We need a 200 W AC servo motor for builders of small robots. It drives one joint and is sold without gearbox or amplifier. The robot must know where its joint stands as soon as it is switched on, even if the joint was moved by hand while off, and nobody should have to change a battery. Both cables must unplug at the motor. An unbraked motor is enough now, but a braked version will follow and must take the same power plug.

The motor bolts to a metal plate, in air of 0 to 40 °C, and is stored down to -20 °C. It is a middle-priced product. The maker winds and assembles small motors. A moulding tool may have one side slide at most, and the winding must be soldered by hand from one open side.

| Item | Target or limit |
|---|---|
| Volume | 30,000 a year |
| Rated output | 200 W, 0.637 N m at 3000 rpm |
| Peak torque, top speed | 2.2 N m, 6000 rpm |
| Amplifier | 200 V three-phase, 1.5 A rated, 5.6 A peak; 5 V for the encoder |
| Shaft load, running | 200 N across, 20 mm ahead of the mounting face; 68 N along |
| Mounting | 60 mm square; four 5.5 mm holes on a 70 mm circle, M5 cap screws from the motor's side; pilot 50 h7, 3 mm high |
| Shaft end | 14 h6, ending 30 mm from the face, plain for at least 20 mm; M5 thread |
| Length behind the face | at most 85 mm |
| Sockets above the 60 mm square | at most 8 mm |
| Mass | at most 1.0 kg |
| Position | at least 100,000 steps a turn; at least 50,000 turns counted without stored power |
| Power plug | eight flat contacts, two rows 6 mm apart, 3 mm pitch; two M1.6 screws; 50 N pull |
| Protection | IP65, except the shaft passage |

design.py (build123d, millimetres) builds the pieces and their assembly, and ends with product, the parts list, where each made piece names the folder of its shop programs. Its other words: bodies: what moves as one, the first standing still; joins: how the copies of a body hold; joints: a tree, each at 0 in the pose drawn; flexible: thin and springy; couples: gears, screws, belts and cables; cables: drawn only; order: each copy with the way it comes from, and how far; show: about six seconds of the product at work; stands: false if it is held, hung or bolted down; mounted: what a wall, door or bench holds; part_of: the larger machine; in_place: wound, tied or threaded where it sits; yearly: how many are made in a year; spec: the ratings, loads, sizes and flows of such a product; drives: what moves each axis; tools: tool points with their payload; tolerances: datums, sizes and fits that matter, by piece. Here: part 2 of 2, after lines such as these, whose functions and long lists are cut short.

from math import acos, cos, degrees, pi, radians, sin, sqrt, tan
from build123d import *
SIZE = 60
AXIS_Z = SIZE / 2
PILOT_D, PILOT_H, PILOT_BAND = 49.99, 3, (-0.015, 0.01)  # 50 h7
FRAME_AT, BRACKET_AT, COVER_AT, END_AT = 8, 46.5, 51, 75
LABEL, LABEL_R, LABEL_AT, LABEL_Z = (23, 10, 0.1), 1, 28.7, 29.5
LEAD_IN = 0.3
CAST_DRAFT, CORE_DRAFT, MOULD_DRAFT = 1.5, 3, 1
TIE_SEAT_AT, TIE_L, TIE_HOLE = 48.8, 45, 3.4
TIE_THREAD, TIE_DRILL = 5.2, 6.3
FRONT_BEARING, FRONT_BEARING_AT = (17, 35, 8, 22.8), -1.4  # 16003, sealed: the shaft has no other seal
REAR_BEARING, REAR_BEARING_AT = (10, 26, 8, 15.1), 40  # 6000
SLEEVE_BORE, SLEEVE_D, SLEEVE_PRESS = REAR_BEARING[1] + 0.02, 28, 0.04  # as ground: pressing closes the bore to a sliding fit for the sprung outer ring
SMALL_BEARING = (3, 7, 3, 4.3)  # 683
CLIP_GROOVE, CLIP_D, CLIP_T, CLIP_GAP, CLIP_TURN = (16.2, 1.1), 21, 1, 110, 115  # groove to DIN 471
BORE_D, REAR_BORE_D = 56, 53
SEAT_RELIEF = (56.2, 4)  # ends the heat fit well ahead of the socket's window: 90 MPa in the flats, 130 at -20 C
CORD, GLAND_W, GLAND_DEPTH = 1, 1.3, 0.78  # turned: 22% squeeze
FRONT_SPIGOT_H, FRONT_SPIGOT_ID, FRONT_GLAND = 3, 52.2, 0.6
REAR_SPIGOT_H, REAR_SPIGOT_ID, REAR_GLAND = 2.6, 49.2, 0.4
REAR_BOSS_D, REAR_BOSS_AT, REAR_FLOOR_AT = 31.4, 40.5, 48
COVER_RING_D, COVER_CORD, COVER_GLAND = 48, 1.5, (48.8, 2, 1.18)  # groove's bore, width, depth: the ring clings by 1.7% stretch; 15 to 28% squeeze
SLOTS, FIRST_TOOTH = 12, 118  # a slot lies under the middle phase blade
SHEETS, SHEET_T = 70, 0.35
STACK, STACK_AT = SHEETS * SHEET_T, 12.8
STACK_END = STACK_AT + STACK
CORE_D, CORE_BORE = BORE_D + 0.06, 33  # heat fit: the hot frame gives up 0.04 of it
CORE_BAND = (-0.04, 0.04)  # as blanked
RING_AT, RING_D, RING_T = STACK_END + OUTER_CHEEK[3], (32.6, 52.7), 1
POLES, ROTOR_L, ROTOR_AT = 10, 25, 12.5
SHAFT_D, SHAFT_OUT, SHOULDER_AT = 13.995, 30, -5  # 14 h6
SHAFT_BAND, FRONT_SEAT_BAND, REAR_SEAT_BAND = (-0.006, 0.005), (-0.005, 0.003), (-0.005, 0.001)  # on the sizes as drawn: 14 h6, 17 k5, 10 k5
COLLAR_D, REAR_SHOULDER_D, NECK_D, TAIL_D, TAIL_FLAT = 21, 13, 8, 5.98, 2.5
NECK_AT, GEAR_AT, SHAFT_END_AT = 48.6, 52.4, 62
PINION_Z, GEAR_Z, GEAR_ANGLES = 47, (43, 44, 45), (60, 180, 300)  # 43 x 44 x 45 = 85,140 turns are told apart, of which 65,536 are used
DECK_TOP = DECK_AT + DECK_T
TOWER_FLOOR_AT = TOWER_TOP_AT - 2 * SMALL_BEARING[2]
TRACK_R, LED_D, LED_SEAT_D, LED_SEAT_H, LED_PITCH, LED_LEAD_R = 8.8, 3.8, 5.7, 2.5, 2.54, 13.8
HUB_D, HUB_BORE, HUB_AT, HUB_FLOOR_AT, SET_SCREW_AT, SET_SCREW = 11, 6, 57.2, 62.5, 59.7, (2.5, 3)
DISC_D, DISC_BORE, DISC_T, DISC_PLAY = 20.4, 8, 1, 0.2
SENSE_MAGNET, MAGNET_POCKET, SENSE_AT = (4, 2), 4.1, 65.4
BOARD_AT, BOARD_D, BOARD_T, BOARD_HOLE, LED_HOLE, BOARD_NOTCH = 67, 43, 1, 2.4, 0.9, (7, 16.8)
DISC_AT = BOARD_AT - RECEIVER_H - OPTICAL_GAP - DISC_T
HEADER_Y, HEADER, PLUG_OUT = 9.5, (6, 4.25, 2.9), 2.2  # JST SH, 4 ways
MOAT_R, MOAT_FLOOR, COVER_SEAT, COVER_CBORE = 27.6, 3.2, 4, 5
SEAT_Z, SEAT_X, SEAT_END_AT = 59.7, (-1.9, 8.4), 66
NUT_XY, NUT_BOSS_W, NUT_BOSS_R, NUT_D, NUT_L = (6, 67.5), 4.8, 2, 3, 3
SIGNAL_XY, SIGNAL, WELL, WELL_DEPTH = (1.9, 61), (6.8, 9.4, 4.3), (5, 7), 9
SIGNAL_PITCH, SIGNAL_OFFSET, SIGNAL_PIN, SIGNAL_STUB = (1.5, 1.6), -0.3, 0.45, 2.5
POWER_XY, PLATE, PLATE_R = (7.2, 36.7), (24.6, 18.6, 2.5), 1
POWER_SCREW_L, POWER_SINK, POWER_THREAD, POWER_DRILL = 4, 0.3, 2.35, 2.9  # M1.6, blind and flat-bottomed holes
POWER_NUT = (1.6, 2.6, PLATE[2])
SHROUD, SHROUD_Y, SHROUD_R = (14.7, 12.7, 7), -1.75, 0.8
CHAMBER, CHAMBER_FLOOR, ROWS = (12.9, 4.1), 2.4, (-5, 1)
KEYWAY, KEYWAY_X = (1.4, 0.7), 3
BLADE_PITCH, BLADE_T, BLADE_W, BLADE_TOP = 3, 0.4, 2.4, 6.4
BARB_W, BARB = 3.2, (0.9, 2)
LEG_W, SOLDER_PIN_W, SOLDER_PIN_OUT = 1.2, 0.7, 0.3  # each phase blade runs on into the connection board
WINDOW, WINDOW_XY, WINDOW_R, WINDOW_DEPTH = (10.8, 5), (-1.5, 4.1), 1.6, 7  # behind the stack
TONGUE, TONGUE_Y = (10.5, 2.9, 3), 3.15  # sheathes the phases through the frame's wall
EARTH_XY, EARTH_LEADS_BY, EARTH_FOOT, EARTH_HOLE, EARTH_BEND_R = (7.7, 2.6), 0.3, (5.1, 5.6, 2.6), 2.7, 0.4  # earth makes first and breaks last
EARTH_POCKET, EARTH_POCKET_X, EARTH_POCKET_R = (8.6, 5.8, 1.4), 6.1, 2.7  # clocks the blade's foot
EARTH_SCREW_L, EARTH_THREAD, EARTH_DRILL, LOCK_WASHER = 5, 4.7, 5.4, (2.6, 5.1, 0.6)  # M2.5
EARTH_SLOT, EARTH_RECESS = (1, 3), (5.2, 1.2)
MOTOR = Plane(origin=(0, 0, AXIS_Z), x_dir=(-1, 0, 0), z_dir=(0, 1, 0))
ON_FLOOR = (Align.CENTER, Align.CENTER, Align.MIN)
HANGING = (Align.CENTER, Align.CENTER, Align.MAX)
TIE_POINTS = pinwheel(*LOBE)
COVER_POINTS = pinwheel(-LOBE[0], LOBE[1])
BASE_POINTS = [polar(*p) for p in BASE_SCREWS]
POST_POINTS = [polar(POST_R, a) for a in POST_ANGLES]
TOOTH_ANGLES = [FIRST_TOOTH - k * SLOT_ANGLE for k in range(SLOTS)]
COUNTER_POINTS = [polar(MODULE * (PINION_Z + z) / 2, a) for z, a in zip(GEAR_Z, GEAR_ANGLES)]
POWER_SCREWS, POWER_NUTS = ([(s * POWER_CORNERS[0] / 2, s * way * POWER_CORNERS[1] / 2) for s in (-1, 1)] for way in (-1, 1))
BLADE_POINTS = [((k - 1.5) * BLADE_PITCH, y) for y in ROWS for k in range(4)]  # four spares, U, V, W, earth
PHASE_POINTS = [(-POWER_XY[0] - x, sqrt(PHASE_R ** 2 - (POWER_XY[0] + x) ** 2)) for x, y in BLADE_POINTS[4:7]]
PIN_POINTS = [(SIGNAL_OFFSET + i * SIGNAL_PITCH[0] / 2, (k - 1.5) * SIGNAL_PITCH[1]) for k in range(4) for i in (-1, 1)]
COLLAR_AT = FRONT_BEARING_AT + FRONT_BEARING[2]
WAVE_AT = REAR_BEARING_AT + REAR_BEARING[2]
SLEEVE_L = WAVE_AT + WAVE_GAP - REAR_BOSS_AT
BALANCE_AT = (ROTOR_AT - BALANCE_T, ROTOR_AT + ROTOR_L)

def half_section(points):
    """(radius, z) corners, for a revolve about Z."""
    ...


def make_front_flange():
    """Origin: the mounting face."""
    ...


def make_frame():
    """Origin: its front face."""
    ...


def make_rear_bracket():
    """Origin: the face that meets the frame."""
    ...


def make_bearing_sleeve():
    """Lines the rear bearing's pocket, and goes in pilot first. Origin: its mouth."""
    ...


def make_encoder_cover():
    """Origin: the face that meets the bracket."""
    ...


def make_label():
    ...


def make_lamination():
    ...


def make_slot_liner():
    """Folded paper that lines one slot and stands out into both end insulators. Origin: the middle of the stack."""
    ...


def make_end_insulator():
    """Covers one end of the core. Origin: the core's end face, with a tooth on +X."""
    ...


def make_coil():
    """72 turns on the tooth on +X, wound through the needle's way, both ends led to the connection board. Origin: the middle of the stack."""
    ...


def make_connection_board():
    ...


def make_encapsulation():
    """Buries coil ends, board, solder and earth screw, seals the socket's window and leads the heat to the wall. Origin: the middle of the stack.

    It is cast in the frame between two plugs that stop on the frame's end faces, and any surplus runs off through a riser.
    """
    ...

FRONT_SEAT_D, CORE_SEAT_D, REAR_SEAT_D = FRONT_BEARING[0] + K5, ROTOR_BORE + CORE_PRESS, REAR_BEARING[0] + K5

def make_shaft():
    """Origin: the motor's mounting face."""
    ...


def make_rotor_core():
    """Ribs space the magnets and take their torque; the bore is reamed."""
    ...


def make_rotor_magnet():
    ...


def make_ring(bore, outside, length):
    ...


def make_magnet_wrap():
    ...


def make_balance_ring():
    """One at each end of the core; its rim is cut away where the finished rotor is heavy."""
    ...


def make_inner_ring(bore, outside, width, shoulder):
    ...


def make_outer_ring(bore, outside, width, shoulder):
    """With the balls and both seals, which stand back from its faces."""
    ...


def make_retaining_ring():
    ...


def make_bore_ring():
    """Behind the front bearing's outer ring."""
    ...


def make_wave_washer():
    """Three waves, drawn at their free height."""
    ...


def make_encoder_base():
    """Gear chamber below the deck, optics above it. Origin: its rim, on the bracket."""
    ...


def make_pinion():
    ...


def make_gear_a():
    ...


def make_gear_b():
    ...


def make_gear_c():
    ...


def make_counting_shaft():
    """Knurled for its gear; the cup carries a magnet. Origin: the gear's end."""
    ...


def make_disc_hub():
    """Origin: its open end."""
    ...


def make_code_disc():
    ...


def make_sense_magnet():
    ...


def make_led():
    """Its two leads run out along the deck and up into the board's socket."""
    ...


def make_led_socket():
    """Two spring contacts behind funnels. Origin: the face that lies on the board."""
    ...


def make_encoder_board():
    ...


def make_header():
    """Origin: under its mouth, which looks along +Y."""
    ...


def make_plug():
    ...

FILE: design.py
# ---- Sockets

def make_encoder_socket():
    """Origin: its seat."""
    width, length, height = SIGNAL
    with BuildPart() as part:
        with BuildSketch():
            RectangleRounded(width, length, 0.4)
        extrude(amount=height)
        with BuildSketch():
            RectangleRounded(WELL[0] - 0.15, WELL[1] - 0.15, 0.6)
        extrude(amount=-SIGNAL_STUB)
        with Locations((SIGNAL_OFFSET, 0, height)):
            Box(width - 2.1, length - 1.6, height - 0.6, align=HANGING, mode=Mode.SUBTRACT)
        with Locations((width / 2 - 1.2, 1.8, height)):  # keyway
            Box(1.2, 3, 0.8, align=HANGING, mode=Mode.SUBTRACT)
        with Locations(*PIN_POINTS):
            add(make_encoder_pin(), mode=Mode.SUBTRACT)
    return part.part


def make_encoder_pin():
    with BuildPart() as part:
        with Locations((0, 0, -SIGNAL_STUB - 1)):
            Box(SIGNAL_PIN, SIGNAL_PIN, SIGNAL_STUB + SIGNAL[2] + 0.3, align=ON_FLOOR)
        chamfer(part.edges().group_by(Axis.Z)[-1], 0.1)
        Box(2 * SIGNAL_PIN, SIGNAL_PIN, 1, align=HANGING)  # barb, moulded in
    return part.part


def blade_corners(phase=None):
    """Across, up: the barb that the plastic grips and the blade with its lead-in. A phase's barb runs on into a leg and a solder pin."""
    barb = [(BARB_W / 2, BARB[0]), (BARB_W / 2, BARB[1])]
    side = [(BLADE_W / 2, BARB[1]), (BLADE_W / 2, BLADE_TOP - 0.5), (BLADE_W / 2 - LEAD_IN, BLADE_TOP)]
    front = [(-u, v) for u, v in reversed(barb + side)]
    if phase is None:
        return barb + side + front
    leg, tip, c = BARB_W / 2 + LEG_W, RING_AT + RING_T + SOLDER_PIN_OUT - POWER_XY[1] - ROWS[1], LEAD_IN / 2
    low, high = (AXIS_Z + PHASE_POINTS[phase][1] - SIZE + s * SOLDER_PIN_W / 2 for s in (-1, 1))
    pin = [(leg, low), (tip - 2 * c, low), (tip, low + c), (tip, high - c), (tip - 2 * c, high), (leg + LEAD_IN, high), (leg, high + LEAD_IN)]
    return [barb[0], (BARB_W / 2, low + LEG_W), *pin, (leg, BARB[1]), *side, *front]


def make_blade(phase=None):
    with BuildPart() as part:
        with BuildSketch():
            Polygon(*blade_corners(phase), align=None)
        extrude(amount=BLADE_T)
    return part.part


def make_phase_blade_u():
    return make_blade(0)


def make_phase_blade_v():
    return make_blade(1)


def make_phase_blade_w():
    return make_blade(2)


def phase_blades():
    return [make_phase_blade_u(), make_phase_blade_v(), make_phase_blade_w()]


def blade_places():
    """Of the seven blades that are moulded in."""
    return [Plane(origin=(x - BLADE_T / 2, y, 0), x_dir=(0, 1, 0), z_dir=(1, 0, 0)).location for x, y in BLADE_POINTS[:7]]


EARTH_BLADE_XY = tuple(a - b for a, b in zip(BLADE_POINTS[7], EARTH_XY))
EARTH_BLADE_H = EARTH_POCKET[2] + BLADE_TOP + EARTH_LEADS_BY


def make_earth_blade():
    """Origin: under the screw."""
    (x, y), (length, width, r), t = EARTH_BLADE_XY, EARTH_FOOT, BLADE_T
    with BuildPart() as part:
        with BuildSketch(Plane.XZ.offset(-y)) as leg:
            Polygon((r - length, 0), (r - length, t), (x + t / 2, t), (x + t / 2, EARTH_BLADE_H), (x - t / 2, EARTH_BLADE_H), (x - t / 2, 0), align=None)
            fillet(leg.vertices().group_by(Axis.Y)[1].sort_by(Axis.X)[0], EARTH_BEND_R)
            fillet(leg.vertices().group_by(Axis.Y)[0].sort_by(Axis.X)[0], EARTH_BEND_R + t)
        extrude(amount=BLADE_W / 2, both=True)
        chamfer(part.edges().filter_by(Axis.X).group_by(Axis.Z)[-1], LEAD_IN)
        with BuildSketch() as foot:
            with Locations((r, 0)):
                Rectangle(length, width, align=(Align.MAX, Align.CENTER))
            fillet(foot.vertices().group_by(Axis.X)[-1], r)
            Circle(EARTH_HOLE / 2, mode=Mode.SUBTRACT)
        extrude(amount=t)
    return part.part


def earth_terminal():
    """Blade, lock washer and screw, in the power socket's coordinates."""
    floor = Pos(*EARTH_XY, -EARTH_POCKET[2])
    return [floor * make_earth_blade(), floor * Pos(0, 0, BLADE_T) * make_ring(*LOCK_WASHER), floor * Pos(0, 0, BLADE_T + LOCK_WASHER[2]) * make_earth_screw()]


def earth_room():
    """The socket's slot for the earth blade, and its recess over the screw's head."""
    with BuildPart() as part:
        with Locations(BLADE_POINTS[7]):
            Box(*EARTH_SLOT, CHAMBER_FLOOR, align=ON_FLOOR)
        with BuildSketch():
            with Locations(EARTH_XY):
                Circle(EARTH_RECESS[0] / 2)
                Rectangle(EARTH_SLOT[0] / 2 - EARTH_BLADE_XY[0], EARTH_RECESS[0], align=(Align.MAX, Align.CENTER))
        extrude(amount=EARTH_RECESS[1])
    return part.part


def tongue():
    """Reaches down through the frame's window."""
    with BuildPart() as part:
        with BuildSketch():
            with Locations((WINDOW_XY[0], TONGUE_Y)):
                SlotOverall(*TONGUE[:2])
        extrude(amount=-TONGUE[2], taper=MOULD_DRAFT)
        chamfer(part.edges().group_by(Axis.Z)[0], LEAD_IN)
    return part.part


def socket_inserts():
    """Four spare blades, the three phases and the plug's two nuts, in the power socket's coordinates."""
    blades = [place * blade for place, blade in zip(blade_places(), [make_blade()] * 4 + phase_blades())]
    return blades + [Pos(x, y, PLATE[2]) * make_insert(*POWER_NUT) for x, y in POWER_NUTS]


def make_power_socket():
    """Moulded over its blades and nuts. Origin: the middle of its plate's underside."""
    with BuildPart() as part:
        with BuildSketch():
            RectangleRounded(*PLATE[:2], PLATE_R)
        extrude(amount=PLATE[2], taper=MOULD_DRAFT)
        fillet(part.edges().group_by(Axis.Z)[-1], 0.3)
        with BuildSketch(Plane.XY.offset(PLATE[2])):
            with Locations((0, SHROUD_Y)):
                RectangleRounded(*SHROUD[:2], SHROUD_R)
        extrude(amount=SHROUD[2] - PLATE[2], taper=MOULD_DRAFT / 2)
        for y in ROWS:
            with BuildSketch(Plane.XY.offset(SHROUD[2])):
                with Locations((0, y)):
                    RectangleRounded(*CHAMBER, 0.4)
                with Locations(*[(s * KEYWAY_X, y + CHAMBER[1] / 2) for s in (-1, 1)]):
                    Rectangle(KEYWAY[0], 2 * KEYWAY[1])
            extrude(amount=CHAMBER_FLOOR - SHROUD[2], taper=MOULD_DRAFT / 2, mode=Mode.SUBTRACT)
        add(tongue())
        add(earth_room(), mode=Mode.SUBTRACT)
        with Locations(*[(x, y, PLATE[2] - POWER_SINK) for x, y in POWER_SCREWS]):
            CounterSinkHole(1.8 / 2, 3 / 2, counter_sink_angle=90)
        with Locations(*POWER_NUTS):
            Hole(POWER_NUT[1] / 2)
        add(socket_inserts()[:7], mode=Mode.SUBTRACT)
    return part.part


# ---- Standard parts

def make_screw(d, length, head_d, head_h, key=0, pan=False):
    """Cap screw with a hexagon socket, or pan head screw with a cross."""
    with BuildPart() as part:
        Cylinder(head_d / 2, head_h, align=ON_FLOOR)
        fillet(part.edges().sort_by(Axis.Z)[-1], head_h * (0.5 if pan else 0.1))
        Cylinder(d / 2, length, align=HANGING)
        chamfer(part.edges().sort_by(Axis.Z)[0], 0.12 * d)
        with BuildSketch(Plane.XY.offset(head_h)):
            if pan:
                Rectangle(d, d / 4)
                Rectangle(d / 4, d)
            else:
                RegularPolygon(key / 2, 6, major_radius=False)
        extrude(amount=-0.55 * head_h, mode=Mode.SUBTRACT)
    return part.part


def make_socket_screw():
    """Countersunk M1.6. Origin: the top of its head."""
    with BuildPart() as part:
        revolve(half_section([(0, 0), (1.5, 0), (0.8, -0.7), (0.8, 0.2 - POWER_SCREW_L), (0.6, -POWER_SCREW_L), (0, -POWER_SCREW_L)]), Axis.Z)
        with BuildSketch():
            RegularPolygon(0.9 / 2, 6, major_radius=False)
        extrude(amount=-0.6, mode=Mode.SUBTRACT)
    return part.part


def make_earth_screw():
    """Button head M2.5."""
    with BuildPart() as part:
        with BuildSketch(Plane.XZ):
            with BuildLine():
                Polyline((0.95, 1.4), (0, 1.4), (0, -EARTH_SCREW_L), (0.95, -EARTH_SCREW_L), (1.25, 0.3 - EARTH_SCREW_L), (1.25, 0), (2.35, 0), (2.35, 0.2))
                RadiusArc((2.35, 0.2), (0.95, 1.4), -3)
            make_face()
        revolve(axis=Axis.Z)
        with BuildSketch(Plane.XY.offset(1.4)):
            RegularPolygon(1.5 / 2, 6, major_radius=False)
        extrude(amount=-0.9, mode=Mode.SUBTRACT)
    return part.part


def make_set_screw():
    d, length = SET_SCREW
    with BuildPart() as part:
        Cylinder(d / 2, length, align=HANGING)
        chamfer(part.edges().sort_by(Axis.Z)[0], 0.12 * d)
        with BuildSketch():
            RegularPolygon(1.3 / 2, 6, major_radius=False)
        extrude(amount=-1.2, mode=Mode.SUBTRACT)
    return part.part


def make_insert(thread, outside, length):
    with BuildPart() as part:
        Cylinder(outside / 2, length, align=HANGING)
        Hole(thread / 2)
    return part.part


def make_o_ring(bore, cord=CORD):
    with BuildPart() as part:
        Torus((bore + cord) / 2, cord / 2)
    return part.part


# ---- Places

def at(depth, x=0, y=0, turn=0):
    return MOTOR.location * Location((x, y, depth), (0, 0, turn))


def mesh_turn(teeth, angle):
    """Turns a counting gear so that its teeth fall between the pinion's."""
    return angle + 180 + ((angle - SHAFT_TURN) * PINION_Z + 180) / teeth


SHAFT_TURN = 180  # flat and set screw point down, at the key's slot
FLIP = Rot(180, 0, 0)
POWER = Location((*POWER_XY, SIZE))
SIGNAL_SEAT = Location((*SIGNAL_XY, SEAT_Z))
MOUTH_Y = HEADER_Y + 2.6
FRONT_RING_D, REAR_RING_D = BORE_D - 2 * CORD, REAR_BORE_D - 2 * CORD
SMALL_BEARINGS = [at(z, *p) for p in COUNTER_POINTS for z in (TOWER_FLOOR_AT, TOWER_FLOOR_AT + SMALL_BEARING[2])]
GEAR_PLACES = [at(GEAR_AT, *p, mesh_turn(z, a)) for p, z, a in zip(COUNTER_POINTS, GEAR_Z, GEAR_ANGLES)]
FRONT, REAR, UP, DOWN, LEFT, RIGHT = [0, -1, 0], [0, 1, 0], [0, 0, 1], [0, 0, -1], [-1, 0, 0], [1, 0, 0]

if __name__ == "__main__":
    lamination, liner, insulator, coil, magnet = make_lamination(), make_slot_liner(), make_end_insulator(), make_coil(), make_rotor_magnet()
    small_inner, small_outer = make_inner_ring(*SMALL_BEARING), make_outer_ring(*SMALL_BEARING)
    counting_shaft, sense_magnet, blade, pin = make_counting_shaft(), make_sense_magnet(), make_blade(), make_encoder_pin()
    tie_bolt, cover_screw, socket_screw = make_screw(3, TIE_L, 5.5, 3, 2.5), make_screw(2.5, 8, 4.5, 2.5, 2), make_socket_screw()
    base_screw, board_screw = make_screw(2.5, 8, 5, 2.1, pan=True), make_screw(2.2, 6.5, 4.2, 1.8, pan=True)
    balance_ring, power_nut = make_balance_ring(), make_insert(*POWER_NUT)
    earth_blade, lock_washer, earth_screw = earth_terminal()
    assembly = Compound(children=[
        at(FRAME_AT) * make_frame(),  # Frame-1
        at(0) * make_front_flange(),  # Front flange-1
        at(BRACKET_AT) * make_rear_bracket(),  # Rear bracket-1
        at(REAR_BOSS_AT) * make_bearing_sleeve(),  # Bearing sleeve-1
        *[at(TIE_SEAT_AT, *p) * tie_bolt for p in TIE_POINTS],  # Tie bolt
        at(FRAME_AT + FRONT_GLAND + GLAND_W / 2) * make_o_ring(FRONT_RING_D),  # Front seal-1
        at(BRACKET_AT - REAR_GLAND - GLAND_W / 2) * make_o_ring(REAR_RING_D),  # Rear seal-1
        *[at(STACK_AT + k * SHEET_T) * lamination for k in range(SHEETS)],  # Lamination
        *[at(STACK_AT + STACK / 2, turn=a) * liner for a in TOOTH_ANGLES],  # Slot liner
        *[at(z, turn=FIRST_TOOTH) * way * insulator for z, way in ((STACK_AT, FLIP), (STACK_END, Location()))],  # End insulator
        *[at(STACK_AT + STACK / 2, turn=a) * coil for a in TOOTH_ANGLES],  # Coil
        at(RING_AT) * make_connection_board(),  # Connection board-1
        at(STACK_AT + STACK / 2) * make_encapsulation(),  # Encapsulation-1
        POWER * earth_blade,  # Earth blade-1
        POWER * lock_washer,  # Lock washer-1
        POWER * earth_screw,  # Earth screw-1
        at(0, turn=SHAFT_TURN) * make_shaft(),  # Shaft-1
        *[at(z) * balance_ring for z in BALANCE_AT],  # Balance ring
        at(ROTOR_AT) * make_rotor_core(),  # Rotor core-1
        *[at(ROTOR_AT, turn=k * 360 / POLES) * magnet for k in range(POLES)],  # Rotor magnet
        at(ROTOR_AT) * make_magnet_wrap(),  # Magnet wrap-1
        at(FRONT_BEARING_AT) * make_inner_ring(*FRONT_BEARING),  # Front bearing inner-1
        at(FRONT_BEARING_AT) * make_outer_ring(*FRONT_BEARING),  # Front bearing outer-1
        at(FRONT_BEARING_AT - CLIP_T, turn=CLIP_TURN) * make_retaining_ring(),  # Retaining ring-1
        at(COLLAR_AT) * make_bore_ring(),  # Bore ring-1
        at(REAR_BEARING_AT) * make_inner_ring(*REAR_BEARING),  # Rear bearing inner-1
        at(REAR_BEARING_AT) * make_outer_ring(*REAR_BEARING),  # Rear bearing outer-1
        at(WAVE_AT) * make_wave_washer(),  # Wave washer-1
        at(GEAR_AT, turn=SHAFT_TURN) * make_pinion(),  # Pinion-1
        at(COVER_AT) * make_encoder_base(),  # Encoder base-1
        *[at(DECK_TOP, *p) * base_screw for p in BASE_POINTS],  # Base screw
        *[place * small_inner for place in SMALL_BEARINGS],  # Counting bearing inner
        *[place * small_outer for place in SMALL_BEARINGS],  # Counting bearing outer
        *[at(GEAR_AT, *p) * counting_shaft for p in COUNTER_POINTS],  # Counting shaft
        GEAR_PLACES[0] * make_gear_a(),  # Counting gear A-1
        GEAR_PLACES[1] * make_gear_b(),  # Counting gear B-1
        GEAR_PLACES[2] * make_gear_c(),  # Counting gear C-1
        *[at(SENSE_AT - SENSE_MAGNET[1], *p) * sense_magnet for p in (*COUNTER_POINTS, (0, 0))],  # Sensor magnet
        at(HUB_AT, turn=SHAFT_TURN) * make_disc_hub(),  # Disc hub-1
        Location((0, SET_SCREW_AT, AXIS_Z - TAIL_FLAT - SET_SCREW[1])) * FLIP * make_set_screw(),  # Set screw-1
        at(DISC_AT) * make_code_disc(),  # Code disc-1
        at(DECK_TOP, TRACK_R) * make_led(),  # LED-1
        at(BOARD_AT, LED_LEAD_R) * make_led_socket(),  # LED socket-1
        at(BOARD_AT) * make_encoder_board(),  # Encoder board-1
        *[at(BOARD_AT + BOARD_T, *p) * board_screw for p in POST_POINTS],  # Board screw
        at(BOARD_AT + BOARD_T, -SIGNAL_XY[0], MOUTH_Y) * make_header(),  # Board header-1
        at(BOARD_AT + BOARD_T + HEADER[2] / 2, -SIGNAL_XY[0], MOUTH_Y) * make_plug(),  # Harness plug-1
        at(COVER_AT) * make_encoder_cover(),  # Encoder cover-1
        at(COVER_AT + COVER_GLAND[2] / 2) * make_o_ring(COVER_RING_D, COVER_CORD),  # Cover seal-1
        *[at(COVER_AT + COVER_SEAT, *p) * cover_screw for p in COVER_POINTS],  # Cover screw
        Location((*NUT_XY, SEAT_Z)) * make_insert(2, NUT_D, NUT_L),  # Plug nut-1
        SIGNAL_SEAT * make_encoder_socket(),  # Encoder socket-1
        *[SIGNAL_SEAT * Pos(*p) * pin for p in PIN_POINTS],  # Encoder pin
        POWER * make_power_socket(),  # Power socket-1
        *[POWER * place * blade for place in blade_places()[:4]],  # Blade
        POWER * blade_places()[4] * make_phase_blade_u(),  # Phase blade U-1
        POWER * blade_places()[5] * make_phase_blade_v(),  # Phase blade V-1
        POWER * blade_places()[6] * make_phase_blade_w(),  # Phase blade W-1
        *[POWER * Pos(*p, PLATE[2]) * power_nut for p in POWER_NUTS],  # Power plug nut
        *[POWER * Pos(*p, PLATE[2] - POWER_SINK) * socket_screw for p in POWER_SCREWS],  # Socket screw
        Plane(origin=(SIZE / 2, LABEL_AT, LABEL_Z), x_dir=(0, 1, 0), z_dir=(1, 0, 0)).location * make_label(),  # Label-1
    ])


def copies(name, count, first=1):
    return [f"{name}-{k}" for k in range(first, first + count)]


def put(names, way, travel):
    return {"put": [names] if isinstance(names, str) else names, "from": way, "travel": travel}


def tapped(d, pitch, start, end):
    return {"male": False, "d": d, "pitch": pitch, "from": list(start), "to": list(end)}


LAMINATIONS, COILS, MAGNETS = copies("Lamination", SHEETS), copies("Coil", SLOTS), copies("Rotor magnet", POLES)
LINERS, INSULATORS = copies("Slot liner", SLOTS), copies("End insulator", 2)
PHASES, PINS = [f"Phase blade {n}-1" for n in "UVW"], copies("Encoder pin", 8)
MOULDED_IN = [*copies("Blade", 4), *PHASES, *copies("Power plug nut", 2)]
COUNTERS = dict(enumerate("ABC", 1))
LOOP_AT, LOOP_R, LOOP_Z, WIRE_STEP = 71.8, 9, 39, 0.65  # the slack lies behind the board, and lets the cover be laid aside


def signal_wire(way, pin):
    """From a pin's tail along the bay, through the board's notch, round the slack loop and into the plug."""
    x, r, bay = SIGNAL_XY[0] + way - 1.5, LOOP_R + WIRE_STEP * way, AXIS_Z + BOARD_NOTCH[1] + 3
    plug_at, plug_z = BOARD_AT + BOARD_T + HEADER[2] / 2, AXIS_Z + MOUTH_Y + PLUG_OUT
    return [["stator", place, heading] for place, heading in [
        ([SIGNAL_XY[0] + pin[0], SIGNAL_XY[1] + pin[1], SEAT_Z - SIGNAL_STUB - 1], DOWN), ([x, SIGNAL_XY[1] + 4, bay], REAR), ([x, BOARD_AT + BOARD_T, bay], REAR),
        ([-4, LOOP_AT, LOOP_Z + r - 0.5], [-1, 0, -0.5]), ([-r, LOOP_AT, LOOP_Z], DOWN), ([0, LOOP_AT, LOOP_Z - r], RIGHT), ([r, LOOP_AT, LOOP_Z], UP),
        ([x + 3, plug_at + 0.8, plug_z + 3], LEFT), ([x, plug_at, plug_z], DOWN)]]


product = {
    "name": "AC servo motor, 200 W, 60 mm flange",
    "yearly": 30000,
    "pieces": {  # all screws in metal are set with thread locker, but for the earth screw, which has its washer; no join says so
        "Frame": {"folder": "frame", "material": "aluminium 6061-T6", "finish": "#262626 paint"},  # bores, end faces and the earth pocket stay bare: they carry the earth
        "Front flange": {"folder": "front_flange", "material": "aluminium A380", "finish": "aluminium",
                         "threads": [tapped(3, 0.5, (*p, FRAME_AT), (*p, FRAME_AT - TIE_THREAD)) for p in TIE_POINTS]},
        "Rear bracket": {"folder": "rear_bracket", "material": "aluminium A380", "finish": "aluminium"},
        "Bearing sleeve": {"folder": "bearing_sleeve", "material": "steel C45", "finish": "steel"},
        "Tie bolt": {"bought": f"ISO4762 M3x{TIE_L}", "finish": "#7a4a28 paint"},  # 0.8 N m; only the heads have the brown locking varnish
        "Front seal": {"bought": f"ORING {FRONT_RING_D}x{CORD}", "material": "rubber NBR"},
        "Rear seal": {"bought": f"ORING {REAR_RING_D}x{CORD}", "material": "rubber NBR"},
        "Cover seal": {"bought": f"ORING {COVER_RING_D}x{COVER_CORD}", "material": "rubber NBR"},
        "Lamination": {"folder": "lamination", "material": "electrical steel M270-35A", "finish": "blackened steel"},
        "Slot liner": {"bought": "formed slot liner, aramid insulating paper 0.2, class H", "material": "aramid paper", "finish": "#e8e2cf plastic", "grams": 0.12, "flexible": True},
        "End insulator": {"folder": "end_insulator", "material": "PPS-GF40", "finish": "#b9a57e plastic"},
        "Coil": {"bought": "enamelled copper winding wire 0.4, class F, 72 turns, 0.67 ohm", "material": "copper", "finish": "copper", "grams": 5.7},
        "Connection board": {"folder": "connection_board", "material": "FR4", "finish": "green plastic"},
        "Encapsulation": {"bought": "filled epoxy potting resin, class F", "material": "epoxy resin", "finish": "#4a4038 plastic", "grams": 17},
        "Earth blade": {"folder": "earth_blade", "material": "brass C260", "finish": "gold"},
        "Lock washer": {"bought": "spring lock washer DIN 127 for M2.5", "material": "spring steel", "finish": "zinc steel", "grams": 0.07},
        "Earth screw": {"bought": f"ISO7380 M2.5x{EARTH_SCREW_L}"},
        "Shaft": {"folder": "shaft", "material": "steel C45", "finish": "steel"},
        "Rotor core": {"folder": "rotor_core", "material": "sintered steel", "finish": "steel"},
        "Rotor magnet": {"bought": "NdFeB arc magnet N42SH, 32 x 27 x 25, 29 degrees, poles alternating", "material": "neodymium", "finish": "nickel", "grams": 3.5},
        "Magnet wrap": {"bought": "glass fibre banding tape, resin-impregnated", "material": "glass fibre", "finish": "#c9b76a plastic", "grams": 0.7},
        "Balance ring": {"folder": "balance_ring", "material": "brass C260", "finish": "brass"},
        "Front bearing inner": {"bought": "deep groove ball bearing 16003-2RS, 17 x 35 x 8", "material": "bearing steel 100Cr6", "finish": "steel", "grams": 10},
        "Front bearing outer": {"bought": "deep groove ball bearing 16003-2RS, 17 x 35 x 8", "material": "bearing steel 100Cr6", "finish": "steel", "grams": 22},
        "Rear bearing inner": {"bought": "BEARING 6000", "grams": 5},
        "Rear bearing outer": {"bought": "BEARING 6000", "grams": 14},
        "Retaining ring": {"bought": "lugless retaining ring (circlip) for a 17 mm shaft", "material": "spring steel", "finish": "zinc steel", "grams": 0.8, "flexible": True},
        "Bore ring": {"bought": "snap ring (circlip) SB 35 for a 35 mm bore", "material": "spring steel", "finish": "blackened steel", "grams": 2.1, "flexible": True},
        "Wave washer": {"bought": "wave washer for a 26 mm bearing, 3 waves, 47 N/mm", "material": "spring steel", "finish": "blackened steel", "grams": 0.4, "flexible": True},
        "Pinion": {"folder": "pinion", "material": "PA6", "finish": "#d8d4c4 plastic"},
        "Counting gear A": {"folder": "gear_a", "material": "acetal (POM)", "finish": "white plastic"},
        "Counting gear B": {"folder": "gear_b", "material": "acetal (POM)", "finish": "white plastic"},
        "Counting gear C": {"folder": "gear_c", "material": "acetal (POM)", "finish": "white plastic"},
        "Counting shaft": {"folder": "counting_shaft", "material": "brass C360", "finish": "brass"},
        "Counting bearing inner": {"bought": "BEARING 683"},
        "Counting bearing outer": {"bought": "BEARING 683"},
        "Sensor magnet": {"bought": "NdFeB disc magnet N35SH, 4 x 2, diametrically magnetised", "material": "neodymium", "finish": "nickel", "grams": 0.19},
        "Encoder base": {"folder": "encoder_base", "material": "PPS-GF40", "finish": "#55524c plastic"},
        "Base screw": {"bought": "ISO7045 M2.5x8"},
        "Disc hub": {"folder": "disc_hub", "material": "aluminium 6061-T6", "finish": "aluminium"},
        "Set screw": {"bought": f"ISO4026 M{SET_SCREW[0]}x{SET_SCREW[1]}"},
        "Code disc": {"bought": f"glass code disc {DISC_D} x {DISC_BORE} x {DISC_T}, 512 chrome lines and a code track", "material": "glass", "finish": "clear", "grams": 0.7},
        "LED": {"bought": "infrared LED 850 nm 20 mA, collimating lens, formed leads", "finish": "clear", "grams": 0.2},
        "LED socket": {"bought": "low-profile socket strip, 2 ways at 2.54, 1 A", "finish": "#1e1e1e plastic", "grams": 0.15},
        "Encoder board": {"folder": "encoder_board", "material": "FR4", "finish": "green plastic"},
        "Board screw": {"bought": "TAPPING 2.2x6.5"},
        "Board header": {"bought": "JST SH header SM04B-SRSS-TB, 4 ways, 1 A", "finish": "#e8e2cf plastic", "grams": 0.1},
        "Harness plug": {"bought": "JST SH keyed plug SHR-04V-S, 4 ways, 1 A", "finish": "white plastic", "grams": 0.1},
        "Encoder cover": {"folder": "encoder_cover", "material": "PBT-GF30 V0", "finish": "#242424 plastic"},
        "Cover screw": {"bought": "ISO4762 M2.5x8"},
        "Plug nut": {"bought": "INSERT M2x3"},
        "Encoder socket": {"bought": "sealed signal connector socket, 8 pins, 30 V 1 A", "finish": "#1e1e1e plastic", "grams": 0.4},
        "Encoder pin": {"bought": "sealed signal connector socket, 8 pins, 30 V 1 A", "finish": "gold", "grams": 0.011},
        "Power socket": {"folder": "power_socket", "material": "PBT-GF30 V0", "finish": "#1e1e1e plastic"},
        "Blade": {"folder": "blade", "material": "brass C260", "finish": "gold"},
        "Phase blade U": {"folder": "phase_blade_u", "material": "brass C260", "finish": "gold"},
        "Phase blade V": {"folder": "phase_blade_v", "material": "brass C260", "finish": "gold"},
        "Phase blade W": {"folder": "phase_blade_w", "material": "brass C260", "finish": "gold"},
        "Power plug nut": {"bought": f"INSERT M{POWER_NUT[0]}x{POWER_NUT[2]}", "finish": "nickel"},

        "Socket screw": {"bought": f"countersunk socket screw M1.6x{POWER_SCREW_L}", "material": "stainless steel 304", "finish": "steel", "grams": 0.07,
                         "threads": [{"male": True, "d": 1.6, "pitch": 0.35, "from": [0, 0, -0.8], "to": [0, 0, -POWER_SCREW_L]}]},
        "Label": {"folder": "label", "material": "PET", "finish": "#c8c8c4 plastic"},
    },
    "tolerances": {
        "Shaft": {"features": [{"at": [SHAFT_D / 2, 0, -SHAFT_OUT / 2], "size": list(SHAFT_BAND)},
                               {"at": [FRONT_SEAT_D / 2, 0, FRONT_BEARING_AT + FRONT_BEARING[2] / 2], "size": list(FRONT_SEAT_BAND)},
                               {"at": [CORE_SEAT_D / 2, 0, ROTOR_AT + ROTOR_L / 2], "size": "js5"},
                               {"at": [REAR_SEAT_D / 2, 0, REAR_BEARING_AT + REAR_BEARING[2] / 2], "size": list(REAR_SEAT_BAND)}]},
        "Front flange": {"features": [{"at": [PILOT_D / 2, 0, -PILOT_H / 2], "size": list(PILOT_BAND)}]},
        # These two keep the heat fit
        "Lamination": {"features": [{"at": [CORE_D / 2, 0, SHEET_T / 2], "size": list(CORE_BAND)}]},
        "Frame": {"features": [{"at": [BORE_D / 2, 0, STACK_AT + STACK / 2 - FRAME_AT], "size": "H6"}]},
        # These two keep the rear bearing sliding
        "Bearing sleeve": {"features": [{"at": [(SLEEVE_D + SLEEVE_PRESS) / 2, 0, SLEEVE_L / 4], "size": "js5"}, {"at": [SLEEVE_BORE / 2, 0, SLEEVE_L / 2], "size": "H5"}]},
        "Rear bracket": {"features": [{"at": [SLEEVE_D / 2, 0, REAR_BOSS_AT - BRACKET_AT + SLEEVE_L / 4], "size": "H6"}]},
    },
    "bodies": {
        "stator": ["Frame-1"],
        "rotor": ["Shaft-1", "Rotor core-1", *MAGNETS, "Magnet wrap-1", *copies("Balance ring", 2), "Front bearing inner-1", "Rear bearing inner-1", "Retaining ring-1",
                  "Pinion-1", "Disc hub-1", "Set screw-1", "Code disc-1", "Sensor magnet-4"],
        **{f"counter {n}": [f"Counting shaft-{k}", f"Counting gear {n}-1", f"Sensor magnet-{k}", *copies("Counting bearing inner", 2, 2 * k - 1)] for k, n in COUNTERS.items()},
    },
    "joins": [
        *[[a, b, "glue"] for a, b in zip(LAMINATIONS, LAMINATIONS[1:])],
        *[[a, "Frame-1", "press"] for a in LAMINATIONS[:int((STACK - SEAT_RELIEF[1]) / SHEET_T)]],  # the frame is shrunk on at 160 C
        *[[c, i, "tie"] for i in INSULATORS for c in COILS],  # wound over them
        *[[a, "Connection board-1", "solder"] for a in COILS + PHASES],
        *[["Encapsulation-1", a, "glue"] for a in (*COILS, *LINERS, *INSULATORS, "Connection board-1", "Frame-1", "Power socket-1")],
        ["Rotor core-1", "Shaft-1", "press"],
        *[[a, "Rotor core-1", "glue"] for a in MAGNETS + copies("Balance ring", 2)],
        *[["Magnet wrap-1", m, "glue"] for m in MAGNETS],
        ["Front bearing inner-1", "Shaft-1", "press"], ["Rear bearing inner-1", "Shaft-1", "press"], ["Retaining ring-1", "Shaft-1", "snap"],
        ["Front bearing outer-1", "Front flange-1", "glue"],  # retaining compound, against creep
        ["Bore ring-1", "Front flange-1", "snap"], ["Bearing sleeve-1", "Rear bracket-1", "press"],
        ["Pinion-1", "Shaft-1", "press"], ["Code disc-1", "Disc hub-1", "glue"], ["Sensor magnet-4", "Disc hub-1", "glue"],
        *[[f"Counting gear {n}-1", f"Counting shaft-{k}", "press"] for k, n in COUNTERS.items()],
        *[[f"Sensor magnet-{k}", f"Counting shaft-{k}", "glue"] for k in COUNTERS],
        *[[f"Counting bearing inner-{k + 1}", f"Counting shaft-{k // 2 + 1}", "glue"] for k in range(6)],
        *[[b, "Encoder base-1", "glue"] for b in copies("Counting bearing outer", 6)],
        ["LED-1", "Encoder base-1", "glue"], ["LED socket-1", "Encoder board-1", "solder"],
        ["Board header-1", "Encoder board-1", "solder"], ["Harness plug-1", "Board header-1", "press"],  # the plug's friction lock
        ["Plug nut-1", "Encoder cover-1", "press"],  # heat-set
        ["Encoder socket-1", "Encoder cover-1", "glue"], ["Power socket-1", "Frame-1", "glue"],  # both are bedded in sealant
        *[["Power socket-1", a, "overmould"] for a in MOULDED_IN],
        ["Label-1", "Frame-1", "glue"],
    ],
    "joints": [
        {"name": "shaft", "type": "hinge", "on": "stator", "moves": "rotor", "at": [0, 0, AXIS_Z], "axis": REAR},
        *[{"name": f"counter {n}", "type": "hinge", "on": "stator", "moves": f"counter {n}", "at": [-x, DECK_TOP, AXIS_Z + y], "axis": REAR} for n, (x, y) in zip("ABC", COUNTER_POINTS)],
    ],
    "couples": [{"follows": f"counter {n}", "drive": "shaft", "ratio": -PINION_Z / z, "between": [f"Counting gear {n}-1", "Pinion-1"]} for n, z in zip("ABC", GEAR_Z)],
    "drives": [{"joint": "shaft", "by": ["Coil-1", "Rotor magnet-1"], "rated": 0.637, "peak": 2.2, "speed": 36000, "brake": False}],  # 6000 rpm
    "tools": [{"on": "Shaft-1", "at": [0, -SHAFT_OUT + 10, AXIS_Z], "payload_kg": 20}],  # it has no payload, but bears 200 N across its shaft
    # Rails, all from the separate amplifier, which also holds the fuse, overload protection and safe torque off:
    #   200 V three-phase, 1.5 A rated, 5.6 A peak: Phase blade U, V, W, each soldered in its plated hole and potted > Connection board > twelve coils in star
    #   Earth: Earth blade under its own screw and lock washer > Frame > stator, and by bare end faces and tie bolts > Front flange and Rear bracket
    #   Blade-1 to -4 are spare for the braked version
    #   5 V, 0.1 A: two Encoder pins > harness > Board header > 3.3 V regulator > controller, receiver, four magnet sensors, temperature sensor, LED socket > LED
    #   RS-485 pair: two Encoder pins > harness > Board header > surge suppressor > transceiver
    "cables": [
        *[{"d": 0.5, "finish": f"{colour} plastic", "through": signal_wire(way, PIN_POINTS[k])}
          for way, (k, colour) in enumerate(((2, "red"), (4, "black"), (5, "brown"), (3, "blue")))],
    ],
    "order": [
        {"group": "wound stator", "steps": [
            {"put": LAMINATIONS[:1]}, *[put(a, REAR, 5) for a in LAMINATIONS[1:]],
            put(LINERS, REAR, 30), put(INSULATORS[0], FRONT, 10), put(INSULATORS[1], REAR, 10),
            *[{"put": [c], "in_place": "wound"} for c in COILS]]},
        {"group": "flange", "steps": [
            {"put": ["Front flange-1"]}, put(["Front bearing inner-1", "Front bearing outer-1"], REAR, 15), put("Bore ring-1", REAR, 8), put("Front seal-1", REAR, 8)]},
        {"group": "rotor and flange", "steps": [  # balanced to G2.5 in two planes as a whole, on its own bearings
            {"put": ["Shaft-1"]}, put("Balance ring-1", REAR, 55), put("Rotor core-1", REAR, 55), put(MAGNETS, REAR, 55), put("Balance ring-2", REAR, 30),
            {"put": ["Magnet wrap-1"], "in_place": "wound"}, put(["Rear bearing inner-1", "Rear bearing outer-1"], REAR, 30),
            put("@flange", FRONT, 45), put("Retaining ring-1", FRONT, 35)]},
        {"group": "bracket", "steps": [{"put": ["Rear bracket-1"]}, put("Bearing sleeve-1", FRONT, 12), put("Rear seal-1", FRONT, 12), put("Wave washer-1", FRONT, 12)]},
        {"group": "power", "steps": [{"put": MOULDED_IN}, put("Power socket-1", UP, 15)]},  # moulded over them
        {"group": "counter", "steps": [
            {"put": ["Encoder base-1"]},
            *[put([f"Counting bearing inner-{k}", f"Counting bearing outer-{k}"], REAR, 18) for k in range(1, 7)],
            put(copies("Counting shaft", 3), REAR, 20), put([f"Counting gear {n}-1" for n in "ABC"], FRONT, 8),
            put(copies("Sensor magnet", 3), REAR, 10), put("LED-1", REAR, 15)]},
        {"group": "hub", "steps": [{"put": ["Disc hub-1"]}, put("Sensor magnet-4", REAR, 5)]},
        {"group": "board", "steps": [{"put": ["Encoder board-1"]}, put("Board header-1", REAR, 5), put("LED socket-1", FRONT, 5)]},
        {"group": "cover", "steps": [{"put": ["Encoder cover-1"]}, put("Plug nut-1", UP, 6), put(["Encoder socket-1", *PINS], UP, 8), put("Cover seal-1", FRONT, 5)]},
        {"put": ["Frame-1"]}, put("@wound stator", FRONT, 45),  # on a mandrel that clocks its slots to the frame's flats
        put("Earth blade-1", UP, 5), put("Lock washer-1", UP, 10), put("Earth screw-1", UP, 15), put("@power", UP, 15), put(copies("Socket screw", 2), UP, 10),
        put("Connection board-1", REAR, 10), {"put": ["Encapsulation-1"], "in_place": "poured"},  # all 27 joints are soldered on the board's open back
        put("@rotor and flange", FRONT, 65), put("@bracket", REAR, 30), put(copies("Tie bolt", 4), REAR, 50),
        put("Pinion-1", REAR, 15), put("@counter", REAR, 20), put(copies("Base screw", 2), REAR, 25), put("@hub", REAR, 15), put("Set screw-1", DOWN, 25),
        put("Code disc-1", REAR, 8),  # centred on its tracks on the running shaft before the glue sets; the controller stores what run-out is left
        put("@board", REAR, 10), put(copies("Board screw", 3), REAR, 10), put("Harness plug-1", UP, 12),
        put("@cover", REAR, 30), put(copies("Cover screw", 4), REAR, 30), put("Label-1", RIGHT, 5),
    ],
    "show": [{"move": {"shaft": 90}, "seconds": 0.8}, {"move": {"shaft": 180}, "seconds": 0.8}, {"move": {"shaft": 1260}, "seconds": 2.4}, {"move": {"shaft": 0}, "seconds": 2}],
    "stands": False, "mounted": ["Front flange-1"], "part_of": "robot joint",  # bolted on by four M5 screws, which come with the machine
    "spec": {
        "size": [SIZE, SHAFT_OUT + END_AT, SIZE + SHROUD[2]], "grams": 840, "volts": 200, "watts": 200, "ip": 65,
        "mates": [["Front flange-1", "PCD 70"], ["Shaft-1", "M5"]],
        "loads": [{"on": "Shaft-1", "newtons": 200, "way": DOWN, "at": [0, -SHAFT_OUT + 10, AXIS_Z]}, {"on": "Shaft-1", "newtons": 68, "way": REAR, "at": [0, -SHAFT_OUT, AXIS_Z]},
                  {"joint": "shaft", "newton_metres": 2.2},
                  {"on": "Power plug nut-1", "newtons": 50, "way": UP, "at": [POWER_XY[0] + POWER_NUTS[0][0], POWER_XY[1] + POWER_NUTS[0][1], SIZE + PLATE[2]]}],
    },
}
